We sell small ready-to-run model cars and their spares under our own brand, and have them made under contract. For next season's cars we need a mini-class steering servo, about 200,000 a year.

1. Stall torque of 2.5 kg·cm at 6 V. Steady steering takes a third of that. A jammed wheel may stall it for two seconds.
2. At 6 V and without load, 60° in no more than 0.12 s. At least 50° each way from centre, for pulses of 1 to 2 ms.
3. No more than 3° of free play at the horn when new.
4. Supply of 4.8 to 6 V from the receiver, through a JR-pattern plug: three sockets at 2.54 mm for 0.64 mm square pins, supply in the middle. The lead must reach 180 mm and stand a 20 N tug.
5. It goes in from above, lead attached, through an opening of 36.5 × 15.5 mm in a 1 mm plate. Four fixings sit on 43.6 × 7.5 mm, with 4.2 mm clearance for each. The output axis stands 6.6 mm from the middle of that pattern, toward the lead.
6. At most 54 mm long overall, 22 mm below the mounting face and 15 mm above it. At most 30 g.
7. Our horns need the 25-tooth, 5.9 mm spline and a 2.6 mm self-tapping centre screw.
8. Dry-weather use, but it must still run freely after months in a damp garage. The cars' steering linkage has its own spring against crash shocks.
9. A dealer must be able to open it with hand tools and change a gear.
10. This is a cheap product. Once it does its job, cost decides.
11. The maker has moulding, pressing, turning, gear cutting, die casting, an electronics line and hand assembly, with the usual suppliers of small motors, sensors, fasteners, cable and sintered parts.

---

**Ratio first**

2.5 kg·cm is 0.245 N·m. A cheap brushed motor that fits a 15 mm wide case gives about 2 mN·m at stall and 20,000 rpm at 6 V. I allow 3 % of the voltage for bridge and lead, and an efficiency of 0.66 for four greased meshes. The ratio must then be at least 0.245 / (0.002 × 0.97 × 0.66) = 191. Speed sets the other end: 60° in 0.12 s is 500°/s, so the ratio may not pass 120,000 / 500 = 240. I settle on 7:37, 9:39, 8:28 and 9:23, which is 205:1. That gives 0.262 N·m, and 0.10 s for 60°.

**What a narrow case does to the gears**

The opening leaves a body of 36 × 15 mm, and the gear room is 12.9 mm wide at its foot. No wheel can be much over 12.4 mm across.

Three meshes would save a gear. Each would need about 5.9:1, so a nine-tooth pinion would drive 53 teeth, and the module would drop to 12.4 / 55 = 0.23. The last mesh carries 0.26 / 0.00575 = 45 N at stall, and at that module its root stress would more than double. With four meshes the last can have module 0.5. On a 3.85 mm face and a form factor of about 0.43 the stress is 45 / (3.85 × 0.5 × 0.43) = 54 MPa. The third mesh carries about 21 N on 2.2 mm at module 0.4, which comes to about the same. Both have 25° teeth, which are thicker at the root.

Cut or sintered metal gears would carry this easily, but each costs more than a moulded one. Glass-filled PA6 keeps roughly 100 MPa when damp, and a mould gives wheel, pinion and bore in one shot. With the linkage's spring taking the crashes, I choose moulded gears and leave out a slip clutch. The first gear is plain PA6, because it runs fast against the brass motor pinion under only 2 N.

Four meshes in a row need 6.6 + 7.3 + 7.3 + 8.1 = 29.3 mm of centres, and there are under 23 mm between the output axis and the motor end's inner wall. So the train zigzags between two pins. Gears one and three turn on the middle pin, and gear two turns on the end pin. The output wheel sits at the top of the stack.

**Motor and feedback**

Laid along the case, the motor would need a crown gear at 20,000 rpm, with its depth set by moulded plastic. Standing up, it needs only spur gears. Its can takes 15.5 mm of the length, and the potentiometer fits beside it under the output, keyed straight into the output gear. A potentiometer with 270° covers the 200° between the stops. A magnet and sensor would wear less but cost more.

The end pin lands only 0.7 mm from the motor's axis. A hood on the deck therefore bridges the motor pinion, carries the end pin's boss, and is open on the side where the first gear meshes. Gears one and two are cupped over their pins' bosses, so their wheels lie low while their bores run above.

**Bearings and pins**

The output runs in a moulded 6 mm collar in the top case and, by its stem, in a 3.2 mm pedestal on the deck. These are about 8.8 mm apart. At worst the gear's push and a 24.5 N pull on a 10 mm horn add to 63 N at the collar, or 63 / (6 × 2.35) = 4.5 MPa. Greased plastic takes that for short spells, so I buy no bushes. The stem's shoulder rests on the pedestal, which keeps thrust off the potentiometer.

The pins are hardened steel, 1.4 and 1.2 mm, pressed into the deck and steadied in the roof. At stall the middle pin puts about 42 N on roughly 1 mm of its roof socket, some 42 / 1.4 = 30 MPa. That is high for a plastic socket, so I watch it in the stall test.

**Three case pieces, one set of screws**

The case is PBT-GF30, which takes up little water, so the centres stay put while the nylon swells. If the filled gears grow by 0.5 %, the last mesh loses 2 × tan 25° × 0.04 = 0.04 mm of its 0.05 mm backlash, and the journal loses 0.03 of its 0.06 mm play.

The ears belong to the top case, so the collar's load reaches the chassis in one piece. The middle case is cored from both sides of a 1 mm deck. The bottom cover closes the electronics. Four 1.4 × 22 screws go up through the cover and the middle case and reach 6 mm into the top case, where they form their own thread. Welding would be cheaper, but nobody could change a gear.

At this volume moulds pay for the case and the nylon gears. They ask for draft, even walls and gates off the running faces, so the compound gears are gated in their hollow undersides and the output gear on the free end of its stem. The motor pinion is turned and hobbed from brass. The label is die cut. Motor, potentiometer, screws and plug parts are bought.

**Lead, board and the way in**

The lead leaves low on the output end through a soft relief moulded over it. Its flange bears on the inside of the wall. The relief's top is 4.7 mm above the bottom, so with the lead end dipped, the widest line through the opening is √(36² + 4.7²) = 36.3 mm. The tilt in a 1 mm plate adds 0.13, leaving under 0.1 mm of the 36.5.

The board lies beside the motor on ribs of the cover. A small controller reads the pulse and the potentiometer and drives an H-bridge; I estimate peaks of 1.8 A on reversal. Its program, not written yet, is to cut the drive when the potentiometer has stood still for two seconds at more than half drive, and leave it off until the pulse calls for the other way. Steady steering needs 6 / (3 × 4.8) = 42 % of full drive on the lowest supply, so it doesn't set this off. Two wires go to the motor and three to the potentiometer, long enough to solder the board beside the case and then fold in.

**Assembly**

Pins, motor and potentiometer go into the middle case first and hold themselves there. With the potentiometer at mid-resistance, gears one, two and three drop on, then the output gear with its lug midway between the stops, all greased. The top case follows, and the servo is turned over. The soldered board and the relief go in, then the cover and the screws. For service the screws come out and the top case lifts off the gears.

**Check against the brief**

- Stall torque: to be tested. I calculate 0.262 N·m against 0.245, but that margin of 7 % rests on the assumed efficiency.
- Steady third: the last two meshes see about 18 MPa. Wear life is to be tested.
- Two-second stall: to be tested. There is no current limit, and the motor takes 6 × 1.1 = 6.6 W. A wheel that stays jammed would go on heating it until something burns, so the controller's program is to cut the drive after two seconds of stall. Up to half drive it doesn't cut, and a jammed motor takes up to 3 × 0.55 = 1.7 W for as long as the jam lasts. The servo must not be released until the cut-off has been written and both cases have been tested. The first gear's small pinion, in unfilled nylon, sees about 7 / (1.4 × 0.3 × 0.4) = 42 MPa, near yield when damp, so it needs a wider face or a stronger nylon before release.
- Speed: to be tested. At the motor's free speed 60° takes 0.10 s against 0.12, and gear drag and the start from rest use up some of that.
- Travel: 60° each way under control against 50, with stops at 100°, met in layout. The controller's program, which must give this for pulses of 1 to 2 ms, is still to be written.
- Free play: the last mesh and its bearings give (0.05 + 0.06 + 0.05) / 5.75 rad = 1.6°. I estimate 2.5° in all against 3°, to be tested. This is the price of gears that are to stay free when damp.
- Supply, plug and reach: 4.8 V leaves the 3.3 V regulator 1.5 V, and 6 V is under the H-bridge's 20 V, met; three sockets at 2.54 mm for 0.64 mm pins, supply in the middle, met; the lead is about 210 mm against 180, met.
- 20 N tug: to be tested.
- Opening, fixings, output axis and spline: 36 × 15 mm in 36.5 × 15.5, 4.2 mm holes on 43.6 × 7.5 mm, the axis 6.6 mm toward the lead, 25 teeth on 5.9 mm and a 2.1 mm hole for the 2.6 mm screw, met. Insertion with the lead on is to be tested, since it has under 0.1 mm to spare at nominal sizes. If tolerances use that up, the relief must be made lower.
- Size: 49 mm long against 54, 20 below the mounting face against 22 and 12.8 above it against 15, met.
- Mass: 25.3 g estimated, to be weighed.
- Damp storage: to be tested. The moulds' journals and cores are lapped after the first shots, because some output bearings could otherwise be tight. The first gear, in plain nylon, swells more than the 0.5 % above, and 1.2 % would close its 0.05 mm of backlash at the motor pinion. That growth must be worked out, and the teeth thinned if needed.
- Opening for repair: four cross-head screws free the top case, and the gears lift off their pins, met.
- Cost: not costed. Moulds, bought parts and assembly are still to be priced.

design.py (build123d, millimetres) builds the pieces and their assembly, and ends with product, the parts list, where each made piece names the folder of its shop programs. Its other words: bodies: what moves as one, the first standing still; joins: how the copies of a body hold; joints: a tree, each at 0 in the pose drawn; couples: gears, screws, belts and cables; cables: drawn only; order: each copy with the way it comes from, and how far; show: about six seconds of the product at work; yearly: how many are made in a year; spec: the ratings, loads, sizes and flows of such a product; drives: what moves each axis; tools: tool points with their payload. Part 1 of 2:

FILE: design.py
"""Mini RC steering servo, 2.5 kg cm at 6 V, with plastic gears.

The case pieces share one frame: x along the case toward the lead, y across it, z up from its bottom."""
import math

from build123d import *


# Case
LENGTH, WIDTH, HEIGHT = 36, 15, 32.8
COVER_H, SEAM_H = 2.2, 17  # the two seams
CORNER_R, EDGE_R, SEAM_BREAK = 0.6, 0.3, 0.15
DRAFT, TOP_DRAFT = 0.6, 1
SHUT_OFF = 3  # the lean of faces where the mould's halves shut on each other
WALL, SIDE_WALL, END_WALL, FLOOR, INNER_R = 1, 1.2, 1.5, 1.2, 0.3
PLAY, SNUG = 0.05, 0.02  # a side, between pieces that locate each other, and in sockets
LEAD_IN = 0.15

# Ears
EAR_SPAN, EAR_H, EAR_T = 49, 20, 1.7
EAR_HOLE, EAR_SLOT, EAR_PITCH = 4.2, 2.5, (43.6, 7.5)

# Top case: the side walls and the ridge between them, as (x, z) from the motor end to the lead end
TOP_LENGTH, SHOULDER_H, TOP_H = 35.6, 28.7, 29.4
SHOULDER = [(-17.5, 25.5), (-10, 27.6), (-9.7, SHOULDER_H), (9, SHOULDER_H), (11.8, 27.3), (17.5, 25.5)]
RIDGE_W = 13
RIDGE = [(-16.8, 25.3), (-14.5, 29), (-11.8, 29), (-11.7, TOP_H), (13.8, TOP_H), (16.3, 25.3)]
BOSS_D, BOSS_H = 12.6, 29.9
LABEL_X, LABEL_L, LABEL_W, LABEL_T, LABEL_R = -5, 3.4, 11.8, 0.1, 0.6
FIELD_X, FIELD_L, FIELD_W, FIELD_DEPTH = -6.2, 6.2, 12.2, 0.1  # the label's recess
ROOF_H = 28.3
SHOULDER_ROOM = [(-16.5, 24.7), (-9.1, 26.8), (-8.9, 27.7), (9, 27.7), (11.4, 26.4), (16.5, 24.7)]
RIDGE_ROOM = [(-15.6, 24.6), (-13.6, 27.9), (-10.9, 27.9), (-10.8, ROOF_H), (12.9, ROOF_H), (15.2, 24.6)]

# Case screws: thread-forming, 1.4 x 22
SCREW_D, SCREW_L, SCREW_HEAD_D, SCREW_HEAD_H = 1.4, 22, 2.7, 1.15
SCREW_PITCH = (32.4, 11.4)
NOTCH, NOTCH_H = 3.3, 1.2  # for the heads, in the corners of the bottom cover
SCREW_HOLE, PILOT_D, PILOT_TOP, POST_R = 1.7, 1.2, 24.6, 1.7

# Gear train: 7:37, 9:39, 8:28 and 9:23 give 205:1; the last two meshes have the stouter 25 degree tooth
# At stall they carry 21 and 45 N, which bends their roots by 55 MPa (65 with all play taken up); in steady use it is a third of that.
MODULES, PRESSURE_ANGLES = (0.3, 0.3, 0.4, 0.5), (20, 20, 25, 25)
PINION_ADDENDUM, WHEEL_ADDENDUM, TIP_CLEARANCE = 0.85, 1, 0.25  # in modules
BACKLASH = (0.02, 0.02, 0.02, 0.025)
PINION_TEETH, PINION_SHIFTS = (7, 9, 8, 9), (0.5, 0.45, 0.38, 0.3)
WHEEL_TEETH, WHEEL_SHIFTS = (37, 39, 28, 23), (-0.55, -0.1, -0.12, -0.09)
WHEEL_FACES = (0.8, 1.4, 2.2, 3.85)
WHEEL_H = (17.15, 19.45, 21.05, 23.45)  # the wheels' undersides
RATIOS = [wheel / pinion for wheel, pinion in zip(WHEEL_TEETH, PINION_TEETH)]
OUTPUT_X = 6.6
MIDDLE_X = OUTPUT_X - 8.1  # the centre distances, with their shifts
END_X = MIDDLE_X - 7.3
MOTOR_X = MIDDLE_X - 6.6
END_PLAY, WEB = 0.1, 0.75  # each gear has PLAY under its thrust face; END_PLAY is left under the roof
GEAR_2_TOP, GEAR_3_TOP = 23.4, 27.3
CUP_BORE, CUP_D = 6, 7.6  # gears 1 and 2 are cupped over the pins' bosses
MOTOR_PINION_H, MOTOR_PINION_L, MOTOR_PINION_BORE = 16.85, 1.2, 0.95

# Gear pins: pressed into the deck down to the floors of their seats, and steadied by sockets in the roof
MIDDLE_PIN_D, MIDDLE_PIN_H, MIDDLE_PIN_L = 1.4, 16.4, 12.4
END_PIN_D, END_PIN_H, END_PIN_L = 1.2, 18.55, 9.5
PIN_CHAMFER = 0.15
PIN_PRESS = 0.01  # the seats are tight by this share of the pin's diameter
SOCKET_PLAY, BORE_PLAY = 0.01, 0.05  # on the diameter: in the roof, in the gears
PIN_BOSS_D, MIDDLE_BOSS_H, END_BOSS_H = 3.2, 18.4, 20.05
MIDDLE_FUNNEL, END_FUNNEL = 0.3, 0.5  # the roof's lead-ins; the end pin is caught first
HOOD_D, HOOD_ROOM_H = 6, 18.2  # bridges the motor pinion, and carries the end pin's boss
GEAR_1_ROOM = 11.8  # kept free over the deck, so that gear 1 drops straight down its pin, and runs clear when it has swollen

# Output: 25-tooth hobby servo spline, 5.9 mm
SPLINE_TEETH, SPLINE_D, SPLINE_ROOT, SPLINE_LAND = 25, 5.9, 5.4, 0.2
HORN_HOLE, HORN_HOLE_DEPTH = 2.1, 6.5  # for a 2.6 mm self-tapping horn screw
BEARING_PLAY = 0.06  # on the diameter; the moulds' journals and cores are lapped to it after the first shots
COLLAR_BORE, COLLAR_D = 6, 7.7  # the upper bearing, moulded in the top case
COLLAR_H = WHEEL_H[3] + WHEEL_FACES[3] + END_PLAY
STEM_BORE, STEM_H, STEM_SHOULDER_D = 3.2, 19, 4.1  # the lower bearing; the shoulder takes the thrust, and the stem's end runs free
PEDESTAL_D, PEDESTAL_ROOM, PEDESTAL_ROOM_H, PEDESTAL_H = 4.9, 3.4, 18.4, 20.85
HUB_D, RIM_BORE, OUTPUT_WEB, RIB_T = 4.4, 7.6, 1.4, 0.8
LUG_R, LUG_ANGLE, LUG_TOP = (4.05, 5.1), 40, 28.55
TRACK_R, TRACK_H, STOP_ANGLE = 5.4, 28.8, 20  # the lug's groove in the roof
OUTPUT_ROOM = 13  # kept free for the wheel's teeth where the shoulders slope down
HORN_R = 10  # the lever that the rating is given for
TRAVEL, STOP_TRAVEL = 120, 200  # under control, and between the stops

# Middle case and bottom cover inside
DECK_H = SEAM_H - WALL  # the deck's underside
LIP_T, LIP_H = 0.8, 0.5
TONGUE_T, TONGUE_H, TONGUE_L, END_TONGUE_L = 0.55, 0.5, 27, 6
CRADLE_H, CRADLE_GAP = 5.5, 6.4  # the curved walls of the motor's pocket
GUIDE_PITCH = 6.4  # ribs that guide the potentiometer and hold the board down
POCKET_PLAY, GRIP = 0.15, 0.05  # a side: round motor and potentiometer, and what the crush ribs give to hold them
GRIP_RIB_D, GRIP_RIB_H, GRIP_RIB_NOSE, MOTOR_RIB_PITCH = 0.6, 11, 1, 7
HOOK_W, HOOK_BARB, HOOK_NOSE, HOOK_WINDOW = 3, 0.35, 1.1, 1.2

# Motor: flat-sided can 12 x 15.5
MOTOR_D, MOTOR_FLATS, MOTOR_L, MOTOR_CAP = 15.5, 12, 14.2, 3
MOTOR_BOSS_D, MOTOR_BOSS_H, MOTOR_SHAFT_D, MOTOR_SHAFT_IN = 4, 0.7, 1, 12
MOTOR_TAB, MOTOR_TAB_PITCH, MOTOR_TAB_H = (1.8, 1.2, 0.3), 4, 4.6
MOTOR_END_PLAY, PIP_D = 0.25, 0.3  # behind the motor, taken up by three pips that the cover crushes
MOTOR_SEAT_H = DECK_H - MOTOR_L - MOTOR_END_PLAY
MOTOR_RPM, MOTOR_STALL = 20000, 0.002  # at 6 V; N m
BRIDGE_SHARE, EFFICIENCY = 0.97, 0.66  # what bridge and lead leave of the supply at stall; of the greased train

# Potentiometer
POT_W, POT_L, POT_BUSH_D, POT_H = 9.6, 5, 5, 14.4  # POT_H: its front
POT_SHAFT_D, POT_FLAT, POT_FLAT_L, POT_SHAFT_TOP, POT_SHAFT_IN = 1.5, 1.15, 5, 23.4, 3
POT_SEAT_D, POT_SEAT_BORE = 7, 5.2
SOCKET_TOP, CRUSH_RIB_D, CRUSH = 25.2, 0.5, 0.04  # the shaft's socket in the output gear
CATCH_H = POT_H - POT_L - END_PLAY
POT_LUG, POT_LUG_Y, POT_LUG_PITCH = (1, 0.3, 1.4), -2.6, 2.5

# Board
BOARD_X, BOARD_W, BOARD_T, BOARD_NOTCH = (0, 14.3), 12.2, 0.8, (0.8, 6)  # the notch lets the lead in
LEAD_PADS = [(12.25, k * 1.65) for k in (-1, 0, 1)]  # ground, supply, signal
MOTOR_PADS = [(9.65, y) for y in (2.7, -2.7)]
POT_PADS = [(3.75 + k * 1.5, -4.2) for k in (-1, 0, 1)]  # supply, wiper, ground
LEAD_HOLE, WIRE_HOLE = 0.8, 0.6

# Lead and strain relief
LEAD_D = 1.2
MOTOR_WIRE_D, POT_WIRE_D = 0.7, 0.6
MOTOR_LOOP_X, MOTOR_LOOP_Y, MOTOR_LOOP_H = (1.4, 15.5), (-1.7, 1.7), (6.4, 7.3)  # the wires' service loops lie folded between board and potentiometer
POT_LOOP_X, POT_LOOP_Y, POT_LOOP_H = (4.6, 6.1, 7.6), 5.6, (8.9, 5.2)
RELIEF_SLEEVE, RELIEF_L = (6.2, 2.6), 5
RELIEF_NECK, RELIEF_FLANGE, RELIEF_FLANGE_SIZE = (5.2, 2.4), 0.9, (6.6, 3.8)
LEAD_H = COVER_H + RELIEF_NECK[1] / 2

# Plug: JR pattern, three sockets at 2.54 mm for 0.64 mm square pins
PLUG_L, PLUG_W, PLUG_T, PLUG_PITCH = 14, 7.9, 2.7, 2.54
PLUG_NOSE, PLUG_NOSE_W, PLUG_KEY, PLUG_DIMPLE = 8.6, 7.6, 0.6, 2.2
PLUG_CELL, PLUG_FRONT, PLUG_MOUTH, PLUG_WINDOW = 1.9, 0.7, 1, (3, 1.5)
CONTACT_W, CONTACT_BOX, CONTACT_L, CONTACT_PIN = 1.8, 6, 12, 0.64

LOW = (Align.CENTER, Align.CENTER, Align.MIN)
SLOPE = math.tan(math.radians(DRAFT))


def rising(z, x=0):
    """The level plane at height z, facing up."""
    return Plane((x, 0, z), x_dir=(1, 0, 0), z_dir=(0, 0, 1))


def hanging(z, x=0):
    """The level plane at height z, facing down."""
    return Plane((x, 0, z), x_dir=(1, 0, 0), z_dir=(0, 0, -1))


def drafted(plane, outline, depth):
    """The outline drawn out from the plane, narrowing by the mould's draft."""
    with BuildPart() as prism:
        extrude(plane * outline, depth, dir=plane.z_dir)
        draft([f for f in prism.faces() if abs(f.normal_at().Z) < 0.5], plane, DRAFT)
    return prism.part


def mirrored(half):
    """A closed outline from the points of its right half."""
    return [*half, *[(-u, v) for u, v in reversed(half)]]


def room_outline(length, width):
    """The room inside a case piece, with a screw post in each corner."""
    with BuildSketch() as room:
        Rectangle(length, width)
        with GridLocations(SCREW_PITCH[0] + 2 * POST_R, SCREW_PITCH[1] + 2 * POST_R, 2, 2):
            RectangleRounded(4 * POST_R, 4 * POST_R, POST_R, mode=Mode.SUBTRACT)
    return room.sketch


def gear_outline(stage, teeth, shift, addendum, dedendum, turn=0.0):
    """An involute spur gear with round roots; its first tooth stands turn degrees from +x."""
    module, angle = MODULES[stage], math.radians(PRESSURE_ANGLES[stage])
    pitch = module * teeth / 2
    base, root, tip = pitch * math.cos(angle), pitch - module * (dedendum - shift), pitch + module * (addendum + shift)
    foot = root + module / 4
    start = max(foot, base)

    def flank(r, side, middle):
        roll = math.acos(min(base / r, 1))
        half = (math.pi / 2 + 2 * shift * math.tan(angle) - BACKLASH[stage] / module) / teeth + math.tan(angle) - angle - math.tan(roll) + roll
        return Vector(r, 0).rotate(Axis.Z, middle + side * math.degrees(half))

    radii, step = [start + (tip - start) * (k / 4) ** 1.5 for k in range(5)], 360 / teeth
    with BuildSketch() as gear:
        with BuildLine():
            for middle in (turn + k * step for k in range(teeth)):
                for side in (-1, 1):
                    Spline([flank(r, side, middle) for r in radii])
                    if foot < start:
                        Line(flank(foot, side, middle), flank(start, side, middle))
                ThreePointArc(flank(tip, -1, middle), flank(tip, 0, middle), flank(tip, 1, middle))
                ThreePointArc(flank(foot, 1, middle), flank(root, 0, middle + step / 2), flank(foot, -1, middle + step))
        make_face()
    return gear.sketch


def pinion_outline(stage):
    return gear_outline(stage, PINION_TEETH[stage], PINION_SHIFTS[stage], PINION_ADDENDUM, WHEEL_ADDENDUM + TIP_CLEARANCE)


def wheel_outline(stage):
    """A wheel with a gap toward -x, and toward +x too if its teeth are even."""
    teeth = WHEEL_TEETH[stage]
    return gear_outline(stage, teeth, WHEEL_SHIFTS[stage], WHEEL_ADDENDUM, PINION_ADDENDUM + TIP_CLEARANCE, 180 + 180 / teeth)


def sector(radii, start, end):
    """A piece of a ring between two angles."""
    with BuildSketch() as arc:
        with BuildLine():
            inner, outer = (CenterArc((0, 0), r, start, end - start) for r in radii)
            Line(inner @ 0, outer @ 0)
            Line(inner @ 1, outer @ 1)
        make_face()
    return arc.sketch


def top_case_skin():
    """The top case's outside: side walls, ears, ridge, output boss and the label's field."""
    end, tip, side = TOP_LENGTH / 2, EAR_SPAN / 2, WIDTH / 2
    ear = [(end - (EAR_H - SEAM_H) * SLOPE, SEAM_H), (end, EAR_H), (tip, EAR_H), (tip - EAR_T * SLOPE, EAR_H + EAR_T), (end - EAR_T * SLOPE, EAR_H + EAR_T)]
    with BuildPart() as ridge:
        with BuildSketch(Plane.XZ):
            Polygon(RIDGE[::-1], align=None)
        extrude(amount=RIDGE_W / 2, both=True)
        draft(ridge.faces().filter_by(Axis.Y), rising(TOP_H), DRAFT)
        fillet([e for e in ridge.edges() if e.center().Z > RIDGE[0][1] + 1 and abs(e.center().X - RIDGE[2][0]) > 0.2 and abs(e.center().Y) < 1], 2 * EDGE_R)
    with BuildPart() as skin:
        with BuildSketch(Plane.XZ):
            Polygon([*ear, *SHOULDER[::-1], *[(-x, z) for x, z in ear[::-1]]], align=None)
        extrude(amount=side, both=True)
        with BuildSketch(Plane.YZ):
            Polygon(mirrored([(side - (EAR_H - SEAM_H) * SLOPE, SEAM_H), (side, EAR_H), (side - (HEIGHT - EAR_H) * math.tan(math.radians(TOP_DRAFT)), HEIGHT)]), align=None)
        extrude(amount=EAR_SPAN, both=True, mode=Mode.INTERSECT)
        fillet([e for e in skin.edges() if e.center().Z > EAR_H + EAR_T - 0.01 and abs(e.center().Y) > side - 1], EDGE_R)
        add(ridge.part)
        with BuildSketch(rising(TOP_H, OUTPUT_X)):
            Circle(BOSS_D / 2)
        extrude(amount=BOSS_H - TOP_H)
        fillet(skin.edges().group_by(Axis.Z)[-1], EDGE_R)
        with BuildSketch(hanging(TOP_H, FIELD_X)):
            RectangleRounded(FIELD_L, FIELD_W, CORNER_R)
        extrude(amount=FIELD_DEPTH, mode=Mode.SUBTRACT)
        with BuildSketch(rising(EAR_H)):
            with GridLocations(*EAR_PITCH, 2, 2):
                Circle(EAR_HOLE / 2)
            with GridLocations(EAR_PITCH[0] + EAR_HOLE, EAR_PITCH[1], 2, 2):
                Rectangle(EAR_HOLE, EAR_SLOT)
        extrude(amount=EAR_T, mode=Mode.SUBTRACT)
    return skin.part


def top_room_outline():
    """The end walls are as thick as the ears that they carry."""
    return room_outline(TOP_LENGTH - 2 * EAR_T, WIDTH - 2 * WALL - 2 * PLAY)


def make_top_case():
    with BuildPart() as room:
        with BuildSketch(Plane.XZ):
            Polygon([(-LENGTH, SEAM_H), (LENGTH, SEAM_H), (LENGTH, SHOULDER_ROOM[-1][1]), *SHOULDER_ROOM[::-1], (-LENGTH, SHOULDER_ROOM[0][1])], align=None)
        extrude(amount=WIDTH, both=True)
        with BuildSketch(Plane.XZ):
            Polygon(RIDGE_ROOM[::-1], align=None)
        with BuildSketch(Plane.YZ, mode=Mode.PRIVATE) as across:
            Polygon(mirrored([(RIDGE_W / 2 - WALL + (ROOF_H - SEAM_H) * SLOPE, SEAM_H), (RIDGE_W / 2 - WALL, ROOF_H)]), align=None)
        under_ridge = extrude(amount=WIDTH, both=True, mode=Mode.PRIVATE)
        add(under_ridge & extrude(across.sketch, LENGTH, both=True, mode=Mode.PRIVATE))
        with Locations((OUTPUT_X, 0, SEAM_H)):
            Cylinder(OUTPUT_ROOM / 2, max(z for _, z in SHOULDER_ROOM) - SEAM_H, align=LOW)
        add(drafted(rising(SEAM_H), top_room_outline(), TOP_H - SEAM_H), mode=Mode.INTERSECT)
        fillet([e for e in room.edges() if abs(e.center().Y) > 1 and e.length > 10 and e.center().Z > ROOF_H - 0.01], INNER_R)
    with BuildPart() as case:
        add(top_case_skin())
        add(room.part, mode=Mode.SUBTRACT)
        # bosses that steady the gear pins and limit the gears' end play
        for x, d, gear_top, pin_top, funnel in ((MIDDLE_X, MIDDLE_PIN_D, GEAR_3_TOP, MIDDLE_PIN_H + MIDDLE_PIN_L, MIDDLE_FUNNEL), (END_X, END_PIN_D, GEAR_2_TOP, END_PIN_H + END_PIN_L, END_FUNNEL)):
            low, socket = gear_top + END_PLAY, (d + SOCKET_PLAY) / 2
            with Locations((x, 0, low)):
                Cone(PIN_BOSS_D / 2, PIN_BOSS_D / 2 + (ROOF_H - low) * SLOPE, ROOF_H - low, align=LOW)
                Cylinder(socket, pin_top + END_PLAY - low, align=LOW, mode=Mode.SUBTRACT)
                Cone(socket + funnel, socket, funnel, align=LOW, mode=Mode.SUBTRACT)
        # the lug's groove, its two stops, and the collar that bears the output's journal
        with Locations((OUTPUT_X, 0, COLLAR_H)):
            Cylinder(TRACK_R, TRACK_H - COLLAR_H, align=LOW, mode=Mode.SUBTRACT)
        fillet(case.edges().filter_by_position(Axis.Z, TRACK_H - 0.01, TRACK_H + 0.01).filter_by(GeomType.CIRCLE), INNER_R)
        stop = (STOP_TRAVEL + LUG_ANGLE) / 2
        for start in (stop, -stop - STOP_ANGLE):
            extrude(hanging(TRACK_H, OUTPUT_X) * sector((COLLAR_BORE / 2, TRACK_R + PLAY), start, start + STOP_ANGLE), TRACK_H - COLLAR_H - END_PLAY)
        with Locations((OUTPUT_X, 0, COLLAR_H)):
            Cylinder(COLLAR_D / 2, TRACK_H - COLLAR_H, align=LOW)
            Cylinder(COLLAR_BORE / 2, HEIGHT - COLLAR_H, align=LOW, mode=Mode.SUBTRACT)
            Cone(COLLAR_BORE / 2 + LEAD_IN, COLLAR_BORE / 2, LEAD_IN, align=LOW, mode=Mode.SUBTRACT)
        # pilot holes of the case screws
        with Locations((0, 0, SEAM_H)), GridLocations(*SCREW_PITCH, 2, 2):
            Cone(PILOT_D / 2, PILOT_D / 2 - (PILOT_TOP - SEAM_H) * SLOPE, PILOT_TOP - SEAM_H, align=LOW, mode=Mode.SUBTRACT)
            Cone(SCREW_HOLE / 2 - PLAY, PILOT_D / 2 - PLAY, 2 * LEAD_IN, align=LOW, mode=Mode.SUBTRACT)
    return case.part


def middle_case_skin():
    with BuildPart() as skin:
        with BuildSketch(rising(COVER_H)):
            RectangleRounded(LENGTH, WIDTH, CORNER_R)
        extrude(amount=SEAM_H - COVER_H, taper=DRAFT)
        chamfer(skin.edges().group_by(Axis.Z)[-1], SEAM_BREAK)
    return skin.part


def hook_pair(profile):
    """The profile, as (x, z) from the output's axis, on both sides of it. Hooks and windows share their leaning flanks."""
    with BuildPart() as one:
        with BuildSketch(Plane.XZ):
            Polygon(profile, align=None)
        extrude(amount=HOOK_W / 2, both=True)
        draft(one.faces().filter_by(Axis.Y), hanging(CATCH_H), SHUT_OFF)
    with BuildPart() as pair:
        with Locations((OUTPUT_X, 0)), PolarLocations(0, 2):
            add(one.part)
    return pair.part


def deck_holes():
    """What is moulded from the gear side: the windows over the hooks, the pin seats, and the screw holes' upper halves."""
    half, depth = (SEAM_H - COVER_H) / 2, SEAM_H - CATCH_H
    outer = POT_W / 2 + PLAY + depth * SLOPE
    inner = outer - HOOK_WINDOW
    with BuildPart() as holes:
        add(hook_pair([(outer, SEAM_H), (inner, SEAM_H), (inner + depth * math.tan(math.radians(SHUT_OFF)), CATCH_H), (outer - depth * SLOPE, CATCH_H)]))
        for x, d, low, high in ((MIDDLE_X, MIDDLE_PIN_D, MIDDLE_PIN_H, MIDDLE_BOSS_H), (END_X, END_PIN_D, END_PIN_H, END_BOSS_H)):
            seat = d * (1 - PIN_PRESS) / 2
            with Locations((x, 0, low)):
                Cylinder(seat, high - low, align=LOW)
            with Locations((x, 0, high - LEAD_IN)):
                Cone(seat, seat + LEAD_IN, LEAD_IN, align=LOW)
        with Locations((0, 0, SEAM_H - half)), GridLocations(*SCREW_PITCH, 2, 2):
            Cone(SCREW_HOLE / 2 - half * SLOPE, SCREW_HOLE / 2, half, align=LOW)
    return holes.part


def hood_rooms():
    """The rooms under hood and pedestal, which are moulded through the deck."""
    with BuildPart() as rooms:
        with Locations((MOTOR_X, 0, DECK_H)):
            Cylinder(MOTOR_BOSS_D / 2 + SNUG, HOOD_ROOM_H - DECK_H, align=LOW)
        with BuildSketch(rising(POT_H, OUTPUT_X)):
            Circle(POT_SEAT_BORE / 2)
        extrude(amount=DECK_H - POT_H, taper=DRAFT)
        with BuildSketch(rising(DECK_H, OUTPUT_X)):
            Circle(PEDESTAL_ROOM / 2)
        extrude(amount=PEDESTAL_ROOM_H - DECK_H, taper=DRAFT)
    return rooms.part


def grip_rib():
    """A crush rib that hangs from the deck, pointed to lead in."""
    with BuildPart() as rib:
        with Locations((0, 0, GRIP_RIB_H)):
            Cylinder(GRIP_RIB_D / 2, DECK_H - GRIP_RIB_H, align=LOW)
        with Locations((0, 0, GRIP_RIB_H - GRIP_RIB_NOSE)):
            Cone(SNUG, GRIP_RIB_D / 2, GRIP_RIB_NOSE, align=LOW)
    return rib.part


def make_middle_case():
    inner_l, inner_w = LENGTH - 2 * END_WALL, WIDTH - 2 * SIDE_WALL
    with BuildPart() as case:
        add(middle_case_skin())
        add(drafted(rising(COVER_H), room_outline(inner_l, inner_w), DECK_H - COVER_H), mode=Mode.SUBTRACT)
        fillet([e for e in case.edges().filter_by_position(Axis.Z, DECK_H - 0.01, DECK_H + 0.01) if e.length > 4], INNER_R)
        # the lip that locates the top case
        with BuildSketch(rising(SEAM_H)):
            offset(top_room_outline(), -PLAY, kind=Kind.INTERSECTION)
            offset(top_room_outline(), -PLAY - LIP_T, kind=Kind.INTERSECTION, mode=Mode.SUBTRACT)
        extrude(amount=LIP_H)
        # the hood over the motor pinion, and the end pin's boss on it
        for x, d, low, high in ((MOTOR_X, HOOD_D, SEAM_H, HOOD_ROOM_H + WALL), (END_X, PIN_BOSS_D, HOOD_ROOM_H + WALL, END_BOSS_H)):
            with BuildSketch(rising(low, x)):
                Circle(d / 2)
            extrude(amount=high - low, taper=DRAFT)
        # the pedestal that bears the output's stem, with the potentiometer's seat under it
        with BuildSketch(rising(SEAM_H, OUTPUT_X)):
            Circle(PEDESTAL_D / 2)
        extrude(amount=PEDESTAL_H - SEAM_H, taper=DRAFT)
        with Locations((OUTPUT_X, 0, PEDESTAL_ROOM_H)):
            Cylinder(STEM_BORE / 2, PEDESTAL_H - PEDESTAL_ROOM_H, align=LOW, mode=Mode.SUBTRACT)
        with Locations((OUTPUT_X, 0, PEDESTAL_H - LEAD_IN)):
            Cone(STEM_BORE / 2, STEM_BORE / 2 + LEAD_IN, LEAD_IN, align=LOW, mode=Mode.SUBTRACT)
        with Locations((OUTPUT_X, 0, POT_H)):
            Cylinder(POT_SEAT_D / 2, DECK_H - POT_H, align=LOW)
        add(hood_rooms(), mode=Mode.SUBTRACT)
        # gear 1's room, and the middle pin's boss in it
        with Locations((MIDDLE_X, 0, SEAM_H)):
            Cone(GEAR_1_ROOM / 2, GEAR_1_ROOM / 2 + (PEDESTAL_H - SEAM_H) * SLOPE, PEDESTAL_H - SEAM_H, align=LOW, mode=Mode.SUBTRACT)
            Cone(PIN_BOSS_D / 2, PIN_BOSS_D / 2 - (MIDDLE_BOSS_H - SEAM_H) * SLOPE, MIDDLE_BOSS_H - SEAM_H, align=LOW)
        # the motor's cradle
        with BuildSketch(hanging(DECK_H, MOTOR_X)):
            Circle(MOTOR_D / 2 + POCKET_PLAY + WALL)
            Circle(MOTOR_D / 2 + POCKET_PLAY, mode=Mode.SUBTRACT)
            with GridLocations(0, (CRADLE_GAP + inner_w + WALL) / 2, 1, 2):
                Rectangle(MOTOR_D, (inner_w + WALL - CRADLE_GAP) / 2, align=(Align.MIN, Align.CENTER), mode=Mode.INTERSECT)
        extrude(amount=DECK_H - CRADLE_H, taper=DRAFT)
        # ribs that guide the potentiometer and hold the board down
        rib_l = (inner_w + WALL - POT_W) / 2 - POCKET_PLAY
        with BuildSketch(hanging(DECK_H, OUTPUT_X)):
            with GridLocations(GUIDE_PITCH, inner_w + WALL - rib_l, 2, 2):
                Rectangle(RIB_T + 2 * (DECK_H - COVER_H) * SLOPE, rib_l)
        extrude(amount=DECK_H - COVER_H - BOARD_T - END_PLAY, taper=DRAFT)
        # crush ribs that grip the flats of motor and potentiometer
        for x, pitch, across in ((MOTOR_X, MOTOR_RIB_PITCH, MOTOR_FLATS), (OUTPUT_X, GUIDE_PITCH, POT_W)):
            with Locations((x, 0)), GridLocations(pitch, across - 2 * GRIP + GRIP_RIB_D, 2, 2):
                add(grip_rib())
        # snap hooks for the potentiometer
        inner, tip = POT_W / 2 - HOOK_BARB - (DECK_H - CATCH_H) * SLOPE, CATCH_H - HOOK_NOSE
        outer, lean = inner + HOOK_BARB + RIB_T + 4 * PLAY, (DECK_H - tip) * SLOPE
        add(hook_pair([(outer, DECK_H), (inner, DECK_H), (inner + lean, tip), (outer - lean, tip)]))
        noses = [e for e in case.edges().filter_by(Axis.Y) if abs(e.center().Z - CATCH_H + HOOK_NOSE) < 0.01 and abs(e.center().X - OUTPUT_X) < POT_W / 2]
        chamfer(noses, 2 * HOOK_BARB - 2 * PLAY)
        add(deck_holes(), mode=Mode.SUBTRACT)
        half = (SEAM_H - COVER_H) / 2
        with Locations((0, 0, COVER_H)), GridLocations(*SCREW_PITCH, 2, 2):
            Cone(SCREW_HOLE / 2, SCREW_HOLE / 2 - half * SLOPE, half, align=LOW, mode=Mode.SUBTRACT)
        # rebates for the cover's tongues, and the notch for the strain relief
        with BuildSketch(rising(COVER_H)):
            Rectangle(TONGUE_L + 2 * PLAY, inner_w + 2 * (TONGUE_T + PLAY))
            with Locations((-inner_l / 2, 0)):
                Rectangle(2 * (TONGUE_T + PLAY), END_TONGUE_L + 2 * PLAY)
        extrude(amount=TONGUE_H + PLAY, mode=Mode.SUBTRACT)
        with Locations((LENGTH / 2 - END_WALL / 2, 0, COVER_H)):
            Box(2 * END_WALL, *RELIEF_NECK, align=LOW, mode=Mode.SUBTRACT)
    return case.part


def bottom_cover_skin():
    with BuildPart() as skin:
        with BuildSketch(hanging(COVER_H)):
            RectangleRounded(LENGTH, WIDTH, CORNER_R)
        extrude(amount=COVER_H, taper=DRAFT)
        fillet(skin.edges().group_by(Axis.Z)[0], EDGE_R)
        chamfer(skin.edges().group_by(Axis.Z)[-1], SEAM_BREAK)
        with BuildSketch():
            with GridLocations(LENGTH, WIDTH, 2, 2):
                RectangleRounded(2 * NOTCH, 2 * NOTCH, SCREW_HEAD_D / 2)
        extrude(amount=NOTCH_H, mode=Mode.SUBTRACT)
    return skin.part


def make_bottom_cover():
    inner_l, inner_w = LENGTH - 2 * END_WALL, WIDTH - 2 * SIDE_WALL
    with BuildPart() as cover:
        add(bottom_cover_skin())
        with BuildSketch(rising(FLOOR)):
            Rectangle(inner_l, inner_w)
            with GridLocations(LENGTH, WIDTH, 2, 2):
                RectangleRounded(2 * (NOTCH + RIB_T), 2 * (NOTCH + RIB_T), SCREW_HEAD_D / 2 + RIB_T, mode=Mode.SUBTRACT)
            with Locations((OUTPUT_X, 0)), GridLocations(GUIDE_PITCH, inner_w, 2, 2):
                Rectangle(RIB_T, inner_w - POT_W, mode=Mode.SUBTRACT)  # ribs under the board
        extrude(amount=COVER_H - FLOOR, mode=Mode.SUBTRACT)
        fillet([e for e in cover.edges() if abs(e.center().Z - FLOOR) < 0.01 and abs(e.center().X) < inner_l / 2 + 0.01 and e.geom_type == GeomType.LINE and e.length > 4], INNER_R)
        ring = MOTOR_BOSS_D / 2 + POCKET_PLAY
        with Locations((MOTOR_X, 0, MOTOR_SEAT_H - MOTOR_BOSS_H)):  # the ring that backs the motor
            Cylinder(ring + RIB_T, MOTOR_BOSS_H, align=LOW)
            Cylinder(ring, MOTOR_BOSS_H, align=LOW, mode=Mode.SUBTRACT)
        extrude(rising(MOTOR_SEAT_H, MOTOR_X) * motor_outline(), WALL, mode=Mode.SUBTRACT)  # its room in the corner pads
        with Locations((MOTOR_X, 0, MOTOR_SEAT_H)), PolarLocations(ring + RIB_T / 2, 3):  # pips
            Cone(PIP_D, PIP_D / 2, MOTOR_END_PLAY + GRIP, align=LOW)
        with BuildSketch(rising(COVER_H)):  # tongues
            with GridLocations(0, inner_w + TONGUE_T, 1, 2):
                Rectangle(TONGUE_L, TONGUE_T)
            with Locations((-(inner_l + TONGUE_T) / 2, 0)):
                Rectangle(TONGUE_T, END_TONGUE_L)
        extrude(amount=TONGUE_H)
        with GridLocations(*SCREW_PITCH, 2, 2):
            Cylinder(SCREW_HOLE / 2 - PLAY, COVER_H, align=LOW, mode=Mode.SUBTRACT)
    return cover.part


def make_motor_pinion():
    with BuildPart() as pinion:
        extrude(pinion_outline(0), MOTOR_PINION_L)
        Cylinder(MOTOR_PINION_BORE / 2, MOTOR_PINION_L, align=LOW, mode=Mode.SUBTRACT)
    return pinion.part


def gear_bore(pin, low, high):
    """The running bore on a pin, led in at its lower end."""
    r = (pin + BORE_PLAY) / 2
    with BuildPart() as bore:
        with Locations((0, 0, low)):
            Cylinder(r, high - low, align=LOW)
            Cone(r + LEAD_IN, r, LEAD_IN, align=LOW)
    return bore.part


def make_gear_1():
    hollow, height = MIDDLE_BOSS_H + PLAY - WHEEL_H[0], WHEEL_H[2] - PLAY - WHEEL_H[0]
    with BuildPart() as gear:
        extrude(wheel_outline(0), WHEEL_FACES[0])
        Cylinder(CUP_D / 2, hollow + WEB, align=LOW)
        fillet(gear.edges().group_by(Axis.Z)[-1], WEB / 2)
        extrude(pinion_outline(1), height)
        Cylinder(CUP_BORE / 2, hollow, align=LOW, mode=Mode.SUBTRACT)
        fillet(gear.edges(Select.LAST).group_by(Axis.Z)[-1], INNER_R)
        add(gear_bore(MIDDLE_PIN_D, hollow, height), mode=Mode.SUBTRACT)
    return gear.part


def make_gear_2():
    hollow, height = END_BOSS_H + PLAY - WHEEL_H[1], GEAR_2_TOP - WHEEL_H[1]
    with BuildPart() as gear:
        extrude(wheel_outline(1), WHEEL_FACES[1])
        extrude(pinion_outline(2), height)
        Cylinder(CUP_BORE / 2, hollow, align=LOW, mode=Mode.SUBTRACT)
        fillet(gear.edges(Select.LAST).group_by(Axis.Z)[-1], INNER_R)
        add(gear_bore(END_PIN_D, hollow, height), mode=Mode.SUBTRACT)
    return gear.part


def make_gear_3():
    height = GEAR_3_TOP - WHEEL_H[2]
    with BuildPart() as gear:
        extrude(wheel_outline(2), WHEEL_FACES[2])
        extrude(pinion_outline(3), height)
        with BuildSketch():  # cored to an even web
            Circle(RIM_BORE / 2)
            Circle(PIN_BOSS_D / 2, mode=Mode.SUBTRACT)
        extrude(amount=WHEEL_FACES[2] - OUTPUT_WEB, mode=Mode.SUBTRACT)
        fillet(gear.edges(Select.LAST).group_by(Axis.Z)[-1], INNER_R)
        add(gear_bore(MIDDLE_PIN_D, 0, height), mode=Mode.SUBTRACT)
    return gear.part


def pot_shaft_outline(room=0.0):
    """The flatted end of the potentiometer's shaft; room widens its round side."""
    with BuildSketch() as end:
        Circle(POT_SHAFT_D / 2 + room)
        with Locations((POT_FLAT - POT_SHAFT_D / 2, 0)):
            Rectangle(POT_SHAFT_D, 2 * POT_SHAFT_D, align=(Align.MIN, Align.CENTER), mode=Mode.SUBTRACT)
    return end.sketch


def make_output_gear():
    face, neck, height = WHEEL_FACES[3], BOSS_H - WHEEL_H[3], HEIGHT - WHEEL_H[3]
    step = 360 / SPLINE_TEETH
    corners = ((SPLINE_ROOT, SPLINE_LAND / 2 - 0.5), (SPLINE_D, -SPLINE_LAND / 2), (SPLINE_D, SPLINE_LAND / 2), (SPLINE_ROOT, 0.5 - SPLINE_LAND / 2))
    with BuildPart() as gear:
        with BuildSketch(rising(neck)):
            Polygon([Vector(d / 2, 0).rotate(Axis.Z, (k + part) * step) for k in range(SPLINE_TEETH) for d, part in corners], align=None)
        extrude(amount=height - neck)
        with Locations((0, 0, neck)):  # the horn's lead-in
            Cone(SPLINE_ROOT / 2 + 0.1 + height - neck, SPLINE_ROOT / 2 + 0.1, height - neck, align=LOW, mode=Mode.INTERSECT)
        # wheel, journal and stop lug
        extrude(wheel_outline(3), face)
        Cylinder((COLLAR_BORE - BEARING_PLAY) / 2, neck, align=LOW)
        extrude(rising(face) * sector(LUG_R, -LUG_ANGLE / 2, LUG_ANGLE / 2), LUG_TOP - WHEEL_H[3] - face)
        # cored between hub and rim, with four ribs
        with BuildSketch(Plane.XZ) as core:
            with Locations((HUB_D / 2, 0)):
                Rectangle((RIM_BORE - HUB_D) / 2, face - OUTPUT_WEB, align=Align.MIN)
            fillet(core.vertices().group_by(Axis.Y)[-1], INNER_R)
        revolve(axis=Axis.Z, mode=Mode.SUBTRACT)
        with BuildSketch():
            with PolarLocations(0, 2, 45, 180):
                Rectangle(RIM_BORE + RIB_T, RIB_T)
        extrude(amount=face)
        # the stem and its thrust shoulder
        foot, shoulder, stem = STEM_H - WHEEL_H[3], PEDESTAL_H + PLAY - WHEEL_H[3], (STEM_BORE - BEARING_PLAY) / 2
        with BuildSketch(Plane.XZ):
            Polygon((0, foot), (stem - LEAD_IN, foot), (stem, foot + LEAD_IN), (stem, shoulder), (STEM_SHOULDER_D / 2 + shoulder * SLOPE, shoulder), (STEM_SHOULDER_D / 2, 0), (0, 0), align=None)
        revolve(axis=Axis.Z)
        # the socket that keys the potentiometer; a crush rib presses the shaft on its flat
        with BuildSketch(rising(foot)):
            add(pot_shaft_outline(2 * SNUG))
            with Locations((CRUSH - (POT_SHAFT_D + CRUSH_RIB_D) / 2, 0)):
                Circle(CRUSH_RIB_D / 2, mode=Mode.SUBTRACT)
        extrude(amount=SOCKET_TOP - STEM_H, mode=Mode.SUBTRACT)
        with BuildSketch(rising(foot)):
            offset(pot_shaft_outline(), LEAD_IN, kind=Kind.INTERSECTION)
        extrude(amount=4 * LEAD_IN, taper=25, mode=Mode.SUBTRACT)
        with Locations((0, 0, height - HORN_HOLE_DEPTH)):
            Cone(HORN_HOLE / 2 - HORN_HOLE_DEPTH * SLOPE, HORN_HOLE / 2, HORN_HOLE_DEPTH, align=LOW, mode=Mode.SUBTRACT)
    return gear.part


def gear_pin(d, length):
    with BuildPart() as pin:
        Cylinder(d / 2, length, align=LOW)
        chamfer(pin.edges().filter_by(GeomType.CIRCLE), PIN_CHAMFER)
    return pin.part


def make_middle_pin():
    return gear_pin(MIDDLE_PIN_D, MIDDLE_PIN_L)


def make_end_pin():
    return gear_pin(END_PIN_D, END_PIN_L)


def lead_ribbon(length):
    """A straight length of the three-core lead, along x to both sides of the origin."""
    with BuildPart() as ribbon:
        with BuildSketch(Plane.YZ):
            SlotOverall(3 * LEAD_D, LEAD_D)
        extrude(amount=length / 2, both=True)
    return ribbon.part


def make_strain_relief():
    """Moulded over the lead, to which it bonds. The case's outer face lies at x = 0."""
    with BuildPart() as relief:
        with BuildSketch(Plane.YZ):
            RectangleRounded(*RELIEF_SLEEVE, 1.5 * CORNER_R)
        extrude(amount=RELIEF_L, taper=TOP_DRAFT)
        fillet(relief.edges().group_by(Axis.X)[-1], EDGE_R)
        with BuildSketch(Plane.YZ):  # the neck in the notch
            Rectangle(*RELIEF_NECK)
        extrude(amount=-END_WALL)
        with BuildSketch(Plane.YZ.offset(-END_WALL)):  # the flange inside
            RectangleRounded(*RELIEF_FLANGE_SIZE, CORNER_R)
        extrude(amount=-RELIEF_FLANGE)
        add(lead_ribbon(4 * RELIEF_L), mode=Mode.SUBTRACT)
    return relief.part


def make_label():
    with BuildPart() as label:
        with BuildSketch():
            RectangleRounded(LABEL_L, LABEL_W, LABEL_R)
        extrude(amount=LABEL_T)
    return label.part


def board_outline():
    with BuildSketch() as outline:
        with Locations((BOARD_X[0], 0)):
            Rectangle(BOARD_X[1] - BOARD_X[0], BOARD_W, align=(Align.MIN, Align.CENTER))
        with Locations((BOARD_X[1], 0)):
            RectangleRounded(2 * BOARD_NOTCH[0], BOARD_NOTCH[1], CORNER_R, mode=Mode.SUBTRACT)
    return outline.sketch


def make_board():
    with BuildPart() as board:
        extrude(board_outline(), BOARD_T)
        for pads, hole in ((LEAD_PADS, LEAD_HOLE), (MOTOR_PADS + POT_PADS, WIRE_HOLE)):
            with Locations(pads):
                Cylinder(hole / 2, BOARD_T, align=LOW, mode=Mode.SUBTRACT)
    return board.part


def motor_outline(inset=0.0):
    with BuildSketch() as outline:
        Circle(MOTOR_D / 2 - inset)
        Rectangle(MOTOR_D, MOTOR_FLATS - 2 * inset, mode=Mode.INTERSECT)
    return outline.sketch


def make_motor():
    """The can's front lies on z = 0."""
    with BuildPart() as motor:
        extrude(hanging(0) * motor_outline(), MOTOR_L - MOTOR_CAP)
        fillet(motor.faces().sort_by(Axis.Z)[-1].edges(), 0.6)
        extrude(hanging(0) * motor_outline(0.8), MOTOR_L - MOTOR_CAP)
        extrude(hanging(MOTOR_CAP - MOTOR_L) * motor_outline(0.2), MOTOR_CAP)  # brush cap
        with Locations((0, 0, -MOTOR_L - MOTOR_BOSS_H)):  # front and rear bearings
            Cylinder(MOTOR_BOSS_D / 2, MOTOR_L + 2 * MOTOR_BOSS_H, align=LOW)
        chamfer(motor.edges().group_by(Axis.Z)[-1] + motor.edges().group_by(Axis.Z)[0], 0.2)
        with Locations((MOTOR_D / 2, 0, MOTOR_TAB_H - DECK_H)), GridLocations(0, MOTOR_TAB_PITCH, 1, 2):
            Box(*MOTOR_TAB)  # terminals
        with Locations((0, 0, -MOTOR_SHAFT_IN)):
            Cylinder(MOTOR_SHAFT_D / 2 + 0.02, MOTOR_L, align=LOW, mode=Mode.SUBTRACT)
    return motor.part


def make_motor_shaft():
    with BuildPart() as shaft:
        with Locations((0, 0, -MOTOR_SHAFT_IN)):
            Cylinder(MOTOR_SHAFT_D / 2, MOTOR_SHAFT_IN + MOTOR_PINION_H + MOTOR_PINION_L - DECK_H, align=LOW)
        chamfer(shaft.edges().group_by(Axis.Z)[-1], 0.1)
    return shaft.part


def make_potentiometer():
    """The body's front lies on z = 0."""
    with BuildPart() as pot:
        with BuildSketch(hanging(0)):
            RectangleRounded(POT_W, POT_W, CORNER_R)
        extrude(amount=POT_L)
        chamfer(pot.edges().group_by(Axis.Z)[-1], 2 * LEAD_IN)
        Cylinder(POT_BUSH_D / 2, WALL, align=LOW)
        with Locations((0, POT_LUG_Y, -POT_L - POT_LUG[2])), GridLocations(POT_LUG_PITCH, 0, 3, 1):
            Box(*POT_LUG, align=LOW)
        with Locations((0, 0, -POT_SHAFT_IN)):
            Cylinder(POT_SHAFT_D / 2 + 0.02, POT_L, align=LOW, mode=Mode.SUBTRACT)
    return pot.part


def make_potentiometer_shaft():
    top = POT_SHAFT_TOP - POT_H
    with BuildPart() as shaft:
        extrude(hanging(top) * pot_shaft_outline(), POT_FLAT_L)
        chamfer(shaft.edges().group_by(Axis.Z)[-1], LEAD_IN)
        with Locations((0, 0, -POT_SHAFT_IN)):
            Cylinder(POT_SHAFT_D / 2, POT_SHAFT_IN + top - POT_FLAT_L, align=LOW)
    return shaft.part


def make_case_screw():
    """The head bears on z = 0."""
    with BuildPart() as screw:
        with BuildSketch(Plane.XZ):
            with BuildLine():
                rim = (SCREW_HEAD_D / 2, SCREW_HEAD_H / 2)
                crown = (SCREW_HEAD_D / 2 - SCREW_HEAD_H / 2, SCREW_HEAD_H)
                Polyline(crown, (0, SCREW_HEAD_H), (0, -SCREW_L), (0.15, -SCREW_L), (SCREW_D / 2, 0.8 * SCREW_D - SCREW_L), (SCREW_D / 2, 0), (SCREW_HEAD_D / 2, 0), rim)
                TangentArc(rim, crown, tangent=(0, 1))
            make_face()
        revolve(axis=Axis.Z)
        with BuildSketch(hanging(SCREW_HEAD_H)):  # cross recess
            with PolarLocations(0, 2, 0, 180):
                Rectangle(SCREW_D, SCREW_D / 4)
        extrude(amount=0.6 * SCREW_HEAD_H, mode=Mode.SUBTRACT)
    return screw.part


def make_plug_housing():
    """The wires enter at x = 0."""
    with BuildPart() as plug:
        with BuildSketch(Plane.YZ):
            Rectangle(PLUG_W, PLUG_T)
        extrude(amount=PLUG_L - PLUG_NOSE)
        with BuildSketch(Plane.YZ.offset(PLUG_L - PLUG_NOSE)) as nose:
            Rectangle(PLUG_NOSE_W, PLUG_T)
            chamfer(nose.vertices().group_by(Axis.Y)[-1], PLUG_KEY)
        extrude(amount=PLUG_NOSE)
        with BuildSketch(Plane.YZ), GridLocations(PLUG_PITCH, 0, 3, 1):
            RectangleRounded(PLUG_CELL, PLUG_CELL, 0.5)
        extrude(amount=PLUG_L - PLUG_FRONT, mode=Mode.SUBTRACT)
        with BuildSketch(Plane.YZ), GridLocations(PLUG_PITCH, 0, 3, 1):
            Rectangle(PLUG_MOUTH, PLUG_MOUTH)
        extrude(amount=PLUG_L, mode=Mode.SUBTRACT)
        with BuildSketch(hanging(0, PLUG_L - PLUG_FRONT - CONTACT_BOX / 2)), GridLocations(0, PLUG_PITCH, 1, 3):  # latch windows
            Rectangle(*PLUG_WINDOW)
        extrude(amount=PLUG_T, mode=Mode.SUBTRACT)
        with Locations((PLUG_DIMPLE, 0, PLUG_T / 2)):  # gate dimple
            Cylinder(PLUG_MOUTH / 2, 0.3, mode=Mode.SUBTRACT)
    return plug.part


def make_plug_contact():
    """Its front lies at x = 0."""
    with BuildPart() as contact:
        with BuildSketch(Plane.YZ):
            RectangleRounded(CONTACT_W, CONTACT_W, 0.5)
            Rectangle(CONTACT_PIN, CONTACT_PIN, mode=Mode.SUBTRACT)
        extrude(amount=-CONTACT_BOX)
        with BuildSketch(Plane.YZ.offset(-CONTACT_BOX)):  # crimp barrel
            Circle(CONTACT_W / 2 - 0.1)
            Circle(LEAD_D / 2, mode=Mode.SUBTRACT)
        extrude(amount=CONTACT_BOX - CONTACT_L)
    return contact.part


SERVO = Location((0, 0, WIDTH / 2), (90, 0, 0))
PLUG = Location((64.3, 0.6, 9)) * Rot(0, 0, 50) * Rot(0, -16, 0) * Rot(22, 0, 0)
# The coil: points of the red core, each with the step from there to the orange one
COIL = [
    (28.2, -3.7, 7.2, 0.2, 0.2, 1.2), (32.2, -3.8, 5.9, 0.3, 0.6, 1.1), (36.3, -3.5, 4.8, 0, 0.7, 1), (41.3, -2.2, 4.5, -0.2, 0.7, 1),
    (46.8, -0.9, 4.7, -0.1, 0.4, 1.2), (52.1, 0.3, 5.1, 0.1, 0.4, 1.2), (57.4, -0.4, 4, 0.2, 0.3, 1.2), (61, -1.4, 3.9, 0.1, 0.2, 1.2),
    (63.7, -3.7, 4, 0, 0.1, 1.2), (64.5, -7.7, 4.4, -0.1, 0.1, 1.2), (61.7, -11.7, 4.8, -0.1, 0.3, 1.2), (56.9, -13.4, 5, 0, 0.5, 1.1),
    (52.3, -12.7, 5.5, 0.4, 0.5, 1.1), (47.9, -10.2, 7.2, 0.7, 0.2, 1), (45.2, -6.7, 9.1, 0.8, 0.1, 0.9), (45.1, -1.9, 9, 1, 0, 0.7),
    (47.4, 1.4, 5.5, 0.9, -0.2, 0.9), (50.7, 1.8, 3.6, 0.3, 0.1, 1.2), (55.8, 1.1, 3.7, 0.2, 0.3, 1.2), (58.5, 0.8, 3, 0.3, 0.1, 1.2),
    (61.7, -0.1, 2, 0.1, -0.2, 1.2), (65.3, -2.8, 2.1, -0.1, -0.1, 1.2), (66.4, -7.2, 2, 0, 0, 1.2), (63.6, -12.1, 2, 0, 0.1, 1.2),
    (58.6, -15.2, 2.2, 0, 0.3, 1.2), (53.7, -15.6, 2.8, 0.3, 0.4, 1.1), (49.1, -14, 4.3, 0.6, 0.4, 1), (44.6, -10.6, 6.8, 0.8, 0.3, 0.9),
    (41.8, -6.2, 8.7, 1, 0.2, 0.7), (41.9, -1.3, 8, 1.1, 0.1, 0.6), (44.1, 1.7, 3.7, 0.8, 0.7, 0.7), (47.4, -0.2, 0.8, 0.9, 0.8, 0.1),
    (49.9, -4.5, 2.2, 1.1, 0.5, -0.2), (50.7, -5.8, 6.6, 1.2, 0.2, -0.2), (51.2, -3.9, 9.5, 1.2, -0.1, -0.2), (51.6, -0.2, 10, 1.2, -0.2, 0.1),
    (52.8, 3.8, 6.5, 1.1, 0.1, 0.5), (54.4, 3.3, 2.5, 1.1, 0.4, 0.3), (55.7, -0.1, 0.7, 1.2, 0.4, 0), (56.8, -3.8, 2.2, 1.1, 0.3, -0.4),
    (58.4, -5.1, 5.5, 1.1, -0.2, -0.7), (60.5, -3.7, 8.1, 1.3, -0.8, -0.8),
]


def at(x, z, y=0):
    """A place in the case's frame."""
    return SERVO * Location((x, y, z))


def point(x, z, y=0):
    return tuple(at(x, z, y).position)


def wire(d, finish, points):
    """A cable that runs smoothly through the points."""
    legs = [(Vector(b) - Vector(a)).normalized() for a, b in zip(points, points[1:])]
    ways = [(a + b).normalized() for a, b in zip(legs, legs[1:])]
    ways = [(2 * legs[0] - ways[0]).normalized(), *ways, (2 * legs[-1] - ways[-1]).normalized()]
    return {"d": d, "finish": finish, "through": [["case", list(p), list(way)] for p, way in zip(points, ways)]}


def lead_core(k, finish):
    """From its pad through the strain relief and the coil to its contact; k is -1 for ground, 0 for supply, 1 for signal."""
    x, y = LEAD_PADS[k + 1]
    through_relief = (-END_WALL - RELIEF_FLANGE, 0, RELIEF_L + 0.5)
    inside = [point(x, COVER_H + BOARD_T + LEAD_D / 2, y), point(BOARD_X[1] - BOARD_NOTCH[0], COVER_H + BOARD_T + LEAD_D / 2, (2 * y + k * LEAD_D) / 3), *[point(LENGTH / 2 + step, LEAD_H, k * LEAD_D) for step in through_relief]]
    coil = [tuple(Vector(row[:3]) + k * Vector(row[3:])) for row in COIL]
    barrel = PLUG_L - PLUG_FRONT - CONTACT_L
    plug = [tuple((PLUG * Pos(step, -k * PLUG_PITCH, 0)).position) for step in (0, barrel, barrel + 2)]
    return wire(LEAD_D, finish, inside + coil + plug)


def folded_wire(d, finish, corners):
    """A wire inside the case, bent round the corners at a radius of three diameters."""
    way = Wire(FilletPolyline(*corners, radius=3 * d).edges())
    steps = round(way.length)
    return wire(d, finish, [point(p.X, p.Z, p.Y) for p in (way @ (n / steps) for n in range(steps + 1))])


def motor_wire(k, finish):
    """27 to 28 mm: from a terminal along under the potentiometer, and back to its pad."""
    (x, y), (rise, turn), run, z = MOTOR_PADS[k], MOTOR_LOOP_X, MOTOR_LOOP_Y[k], MOTOR_LOOP_H[k]
    tab = (MOTOR_X + (MOTOR_D + MOTOR_TAB[0] - MOTOR_WIRE_D) / 2, run, MOTOR_TAB_H + MOTOR_TAB[2] / 2)
    return folded_wire(MOTOR_WIRE_D, finish, [tab, (rise, run, z), (turn, run, z), (turn, y, z), (x, y, z), (x, y, COVER_H + BOARD_T)])


def pot_wire(k, finish):
    """22 mm: from a lug across the case, and back to its pad."""
    (x, y), turn, (upper, lower) = POT_PADS[k], (POT_LOOP_X[k], POT_LOOP_Y), POT_LOOP_H
    lug = (OUTPUT_X + (k - 1) * POT_LUG_PITCH, POT_LUG_Y + POT_LUG[1] / 2, upper)
    return folded_wire(POT_WIRE_D, finish, [lug, (*turn, upper), (*turn, lower), (x, y, lower), (x, y, COVER_H + BOARD_T)])

if __name__ == "__main__":
    screw, contact = make_case_screw(), make_plug_contact()
    assembly = Compound(children=[
        SERVO * make_middle_case(),  # Middle case-1
        SERVO * make_top_case(),  # Top case-1
        SERVO * make_bottom_cover(),  # Bottom cover-1
        *[at(0, NOTCH_H) * place * Rot(180, 0, 0) * screw for place in GridLocations(*SCREW_PITCH, 2, 2)],  # Case screw
        at(MOTOR_X, DECK_H) * make_motor(),  # Motor-1
        at(MOTOR_X, DECK_H) * make_motor_shaft(),  # Motor shaft-1
        at(MOTOR_X, MOTOR_PINION_H) * make_motor_pinion(),  # Motor pinion-1
        at(MIDDLE_X, MIDDLE_PIN_H) * make_middle_pin(),  # Middle pin-1
        at(END_X, END_PIN_H) * make_end_pin(),  # End pin-1
        at(MIDDLE_X, WHEEL_H[0]) * make_gear_1(),  # First gear-1
        at(END_X, WHEEL_H[1]) * make_gear_2(),  # Second gear-1
        at(MIDDLE_X, WHEEL_H[2]) * make_gear_3(),  # Third gear-1
        at(OUTPUT_X, WHEEL_H[3]) * make_output_gear(),  # Output gear-1
        at(OUTPUT_X, POT_H) * make_potentiometer(),  # Potentiometer-1
        at(OUTPUT_X, POT_H) * make_potentiometer_shaft(),  # Potentiometer shaft-1
        at(0, COVER_H) * make_board(),  # Control board-1
        at(LENGTH / 2, LEAD_H) * make_strain_relief(),  # Strain relief-1
        at(LABEL_X, TOP_H - FIELD_DEPTH) * make_label(),  # Label-1
        PLUG * make_plug_housing(),  # Plug housing-1
        *[PLUG * Pos(PLUG_L - PLUG_FRONT, k * PLUG_PITCH, 0) * contact for k in (1, 0, -1)],  # Plug contact
    ])

MOTOR = "brushed DC motor 12 x 15.5 x 15, 6 V, 20000 rpm, 2 mN m and 1.1 A at stall, knurled shaft 1 mm"
POT = "servo potentiometer 9.6 mm, 5k linear, 270 deg, flatted shaft 1.5 mm"
JR_PLUG = "servo lead plug, JR pattern, 3 crimp sockets at 2.54 mm, 3 A"
GREASE = "lithium grease NLGI 1, safe for plastics"
STALL = MOTOR_STALL * BRIDGE_SHARE * math.prod(RATIOS) * EFFICIENCY
TOP, BOTTOM = [0, -1, 0], [0, 1, 0]  # toward the spline, and toward the bottom cover

product = {
    "name": "Mini RC steering servo, 2.5 kg cm",
    "yearly": 200000,
    "pieces": {
        "Top case": {"folder": "top_case", "material": "PBT-GF30", "finish": "#2e2e32 plastic"},
        "Middle case": {"folder": "middle_case", "material": "PBT-GF30", "finish": "#2e2e32 plastic"},
        "Bottom cover": {"folder": "bottom_cover", "material": "PBT-GF30", "finish": "#2e2e32 plastic"},
        "Motor pinion": {"folder": "motor_pinion", "material": "brass C360", "finish": "brass"},
        "First gear": {"folder": "gear_1", "material": "PA6", "finish": "white plastic"},
        "Second gear": {"folder": "gear_2", "material": "PA6-GF30", "finish": "white plastic"},
        "Third gear": {"folder": "gear_3", "material": "PA6-GF30", "finish": "white plastic"},
        "Output gear": {"folder": "output_gear", "material": "PA6-GF30", "finish": "white plastic"},
        "Middle pin": {"folder": "middle_pin", "material": "bearing steel 100Cr6", "finish": "steel"},
        "End pin": {"folder": "end_pin", "material": "bearing steel 100Cr6", "finish": "steel"},
        "Strain relief": {"folder": "strain_relief", "material": "TPE", "finish": "black rubber"},
        "Label": {"folder": "label", "material": "PET", "finish": "#e3d27a plastic"},
        "Control board": {"folder": "control_board", "material": "FR4", "finish": "green plastic"},
        "Case screw": {"bought": "TAPPING 1.4x22", "finish": "zinc steel"},
        "Motor": {"bought": MOTOR, "material": "steel", "finish": "zinc steel", "grams": 9.5},
        "Motor shaft": {"bought": MOTOR, "material": "steel", "finish": "steel", "grams": 0.09},
        "Potentiometer": {"bought": POT, "material": "PBT", "finish": "black plastic", "grams": 0.9},
        "Potentiometer shaft": {"bought": POT, "material": "brass", "finish": "brass", "grams": 0.17},
        "Plug housing": {"bought": JR_PLUG, "material": "PA6", "finish": "#2e2e32 plastic", "grams": 0.2},
        "Plug contact": {"bought": JR_PLUG, "material": "phosphor bronze", "finish": "brass", "grams": 0.06},
    },
    "bodies": {
        "case": ["Middle case-1"],
        "output": ["Output gear-1", "Potentiometer shaft-1"],
        "gear 3": ["Third gear-1"],
        "gear 2": ["Second gear-1"],
        "gear 1": ["First gear-1"],
        "rotor": ["Motor shaft-1", "Motor pinion-1"],
    },
    # The board and the strain relief are shut in by middle case and cover; the output gear keys the potentiometer by its flat.
    "joins": [
        ["Motor pinion-1", "Motor shaft-1", "press"],
        ["Middle pin-1", "Middle case-1", "press"],
        ["End pin-1", "Middle case-1", "press"],
        ["Motor-1", "Middle case-1", "press"],
        ["Potentiometer-1", "Middle case-1", "press"],
        ["Potentiometer-1", "Middle case-1", "snap"],
        ["Label-1", "Top case-1", "glue"],
    ],
    "joints": [
        # The range is the controller's; the lug meets its stops 40 degrees further on each side.
        {"name": "output", "type": "hinge", "on": "case", "moves": "output", "at": point(OUTPUT_X, COLLAR_H), "axis": TOP, "range": [-TRAVEL / 2, TRAVEL / 2]},
        {"name": "gear 3", "type": "hinge", "on": "case", "moves": "gear 3", "at": point(MIDDLE_X, WHEEL_H[2] + 1), "axis": TOP},
        {"name": "gear 2", "type": "hinge", "on": "case", "moves": "gear 2", "at": point(END_X, GEAR_2_TOP - 1), "axis": TOP},
        {"name": "gear 1", "type": "hinge", "on": "case", "moves": "gear 1", "at": point(MIDDLE_X, MIDDLE_BOSS_H + 1), "axis": TOP},
        {"name": "rotor", "type": "hinge", "on": "case", "moves": "rotor", "at": point(MOTOR_X, DECK_H), "axis": TOP},
    ],
    "couples": [
        {"follows": "gear 3", "drive": "output", "ratio": -RATIOS[3], "between": ["Third gear-1", "Output gear-1"]},
        {"follows": "gear 2", "drive": "gear 3", "ratio": -RATIOS[2], "between": ["Second gear-1", "Third gear-1"]},
        {"follows": "gear 1", "drive": "gear 2", "ratio": -RATIOS[1], "between": ["First gear-1", "Second gear-1"]},
        {"follows": "rotor", "drive": "gear 1", "ratio": -RATIOS[0], "between": ["Motor pinion-1", "First gear-1"]},
    ],
    # 2 mN m x 0.97 x 205 x 0.66 is 0.26 N m at stall, a third of it in steady use; 20000 rpm / 205 is 586 degrees a second, or 0.1 s for 60.
    "drives": [{"joint": "output", "by": ["Motor-1", "Motor shaft-1"], "rated": round(STALL / 3, 3), "peak": round(STALL, 3), "speed": round(MOTOR_RPM * 6 / math.prod(RATIOS)), "brake": False}],
    # 2.5 kg is the stall rating, and a third of it is carried for long. It hangs on a horn, which is not fitted
    "tools": [{"on": "Output gear-1", "at": point(OUTPUT_X + HORN_R, HEIGHT), "payload_kg": 2.5}],
    # Rails: 6 V (4.8 to 7.2 V from a pack), 1.8 A at most, from the receiver by the red and brown cores (0.14 mm2) to J1, the H-bridge and the regulator U2;
    #        3.3 V, 10 mA, from U2 (40 V in at most) to the controller U1 and the potentiometer.
    # Motor, 1.1 A at stall and up to 1.8 A as it reverses: by J2 and two wires from the H-bridge Q1 to Q4 (20 V, 5 A), which U1 switches by diagonals through Q5 and Q6.
    # Potentiometer: three wires, its wiper to U1's converter.
    # Command, pulses of 2.4 to 6 V: the orange core by J1 and R1 to U1. There is no brake or stop button.
    # U1's program closes the loop, and switches the motor off without pulses; it is flashed by TP1 and is not written here
    # Each wire ends on its pad; its bared end goes through the hole and is soldered from below
    "cables": [
        lead_core(-1, "#5c3a38 plastic"), lead_core(0, "#e0362c plastic"), lead_core(1, "#fba238 plastic"),
        motor_wire(0, "black plastic"), motor_wire(1, "red plastic"),
        pot_wire(0, "red plastic"), pot_wire(1, "white plastic"), pot_wire(2, "black plastic"),
    ],
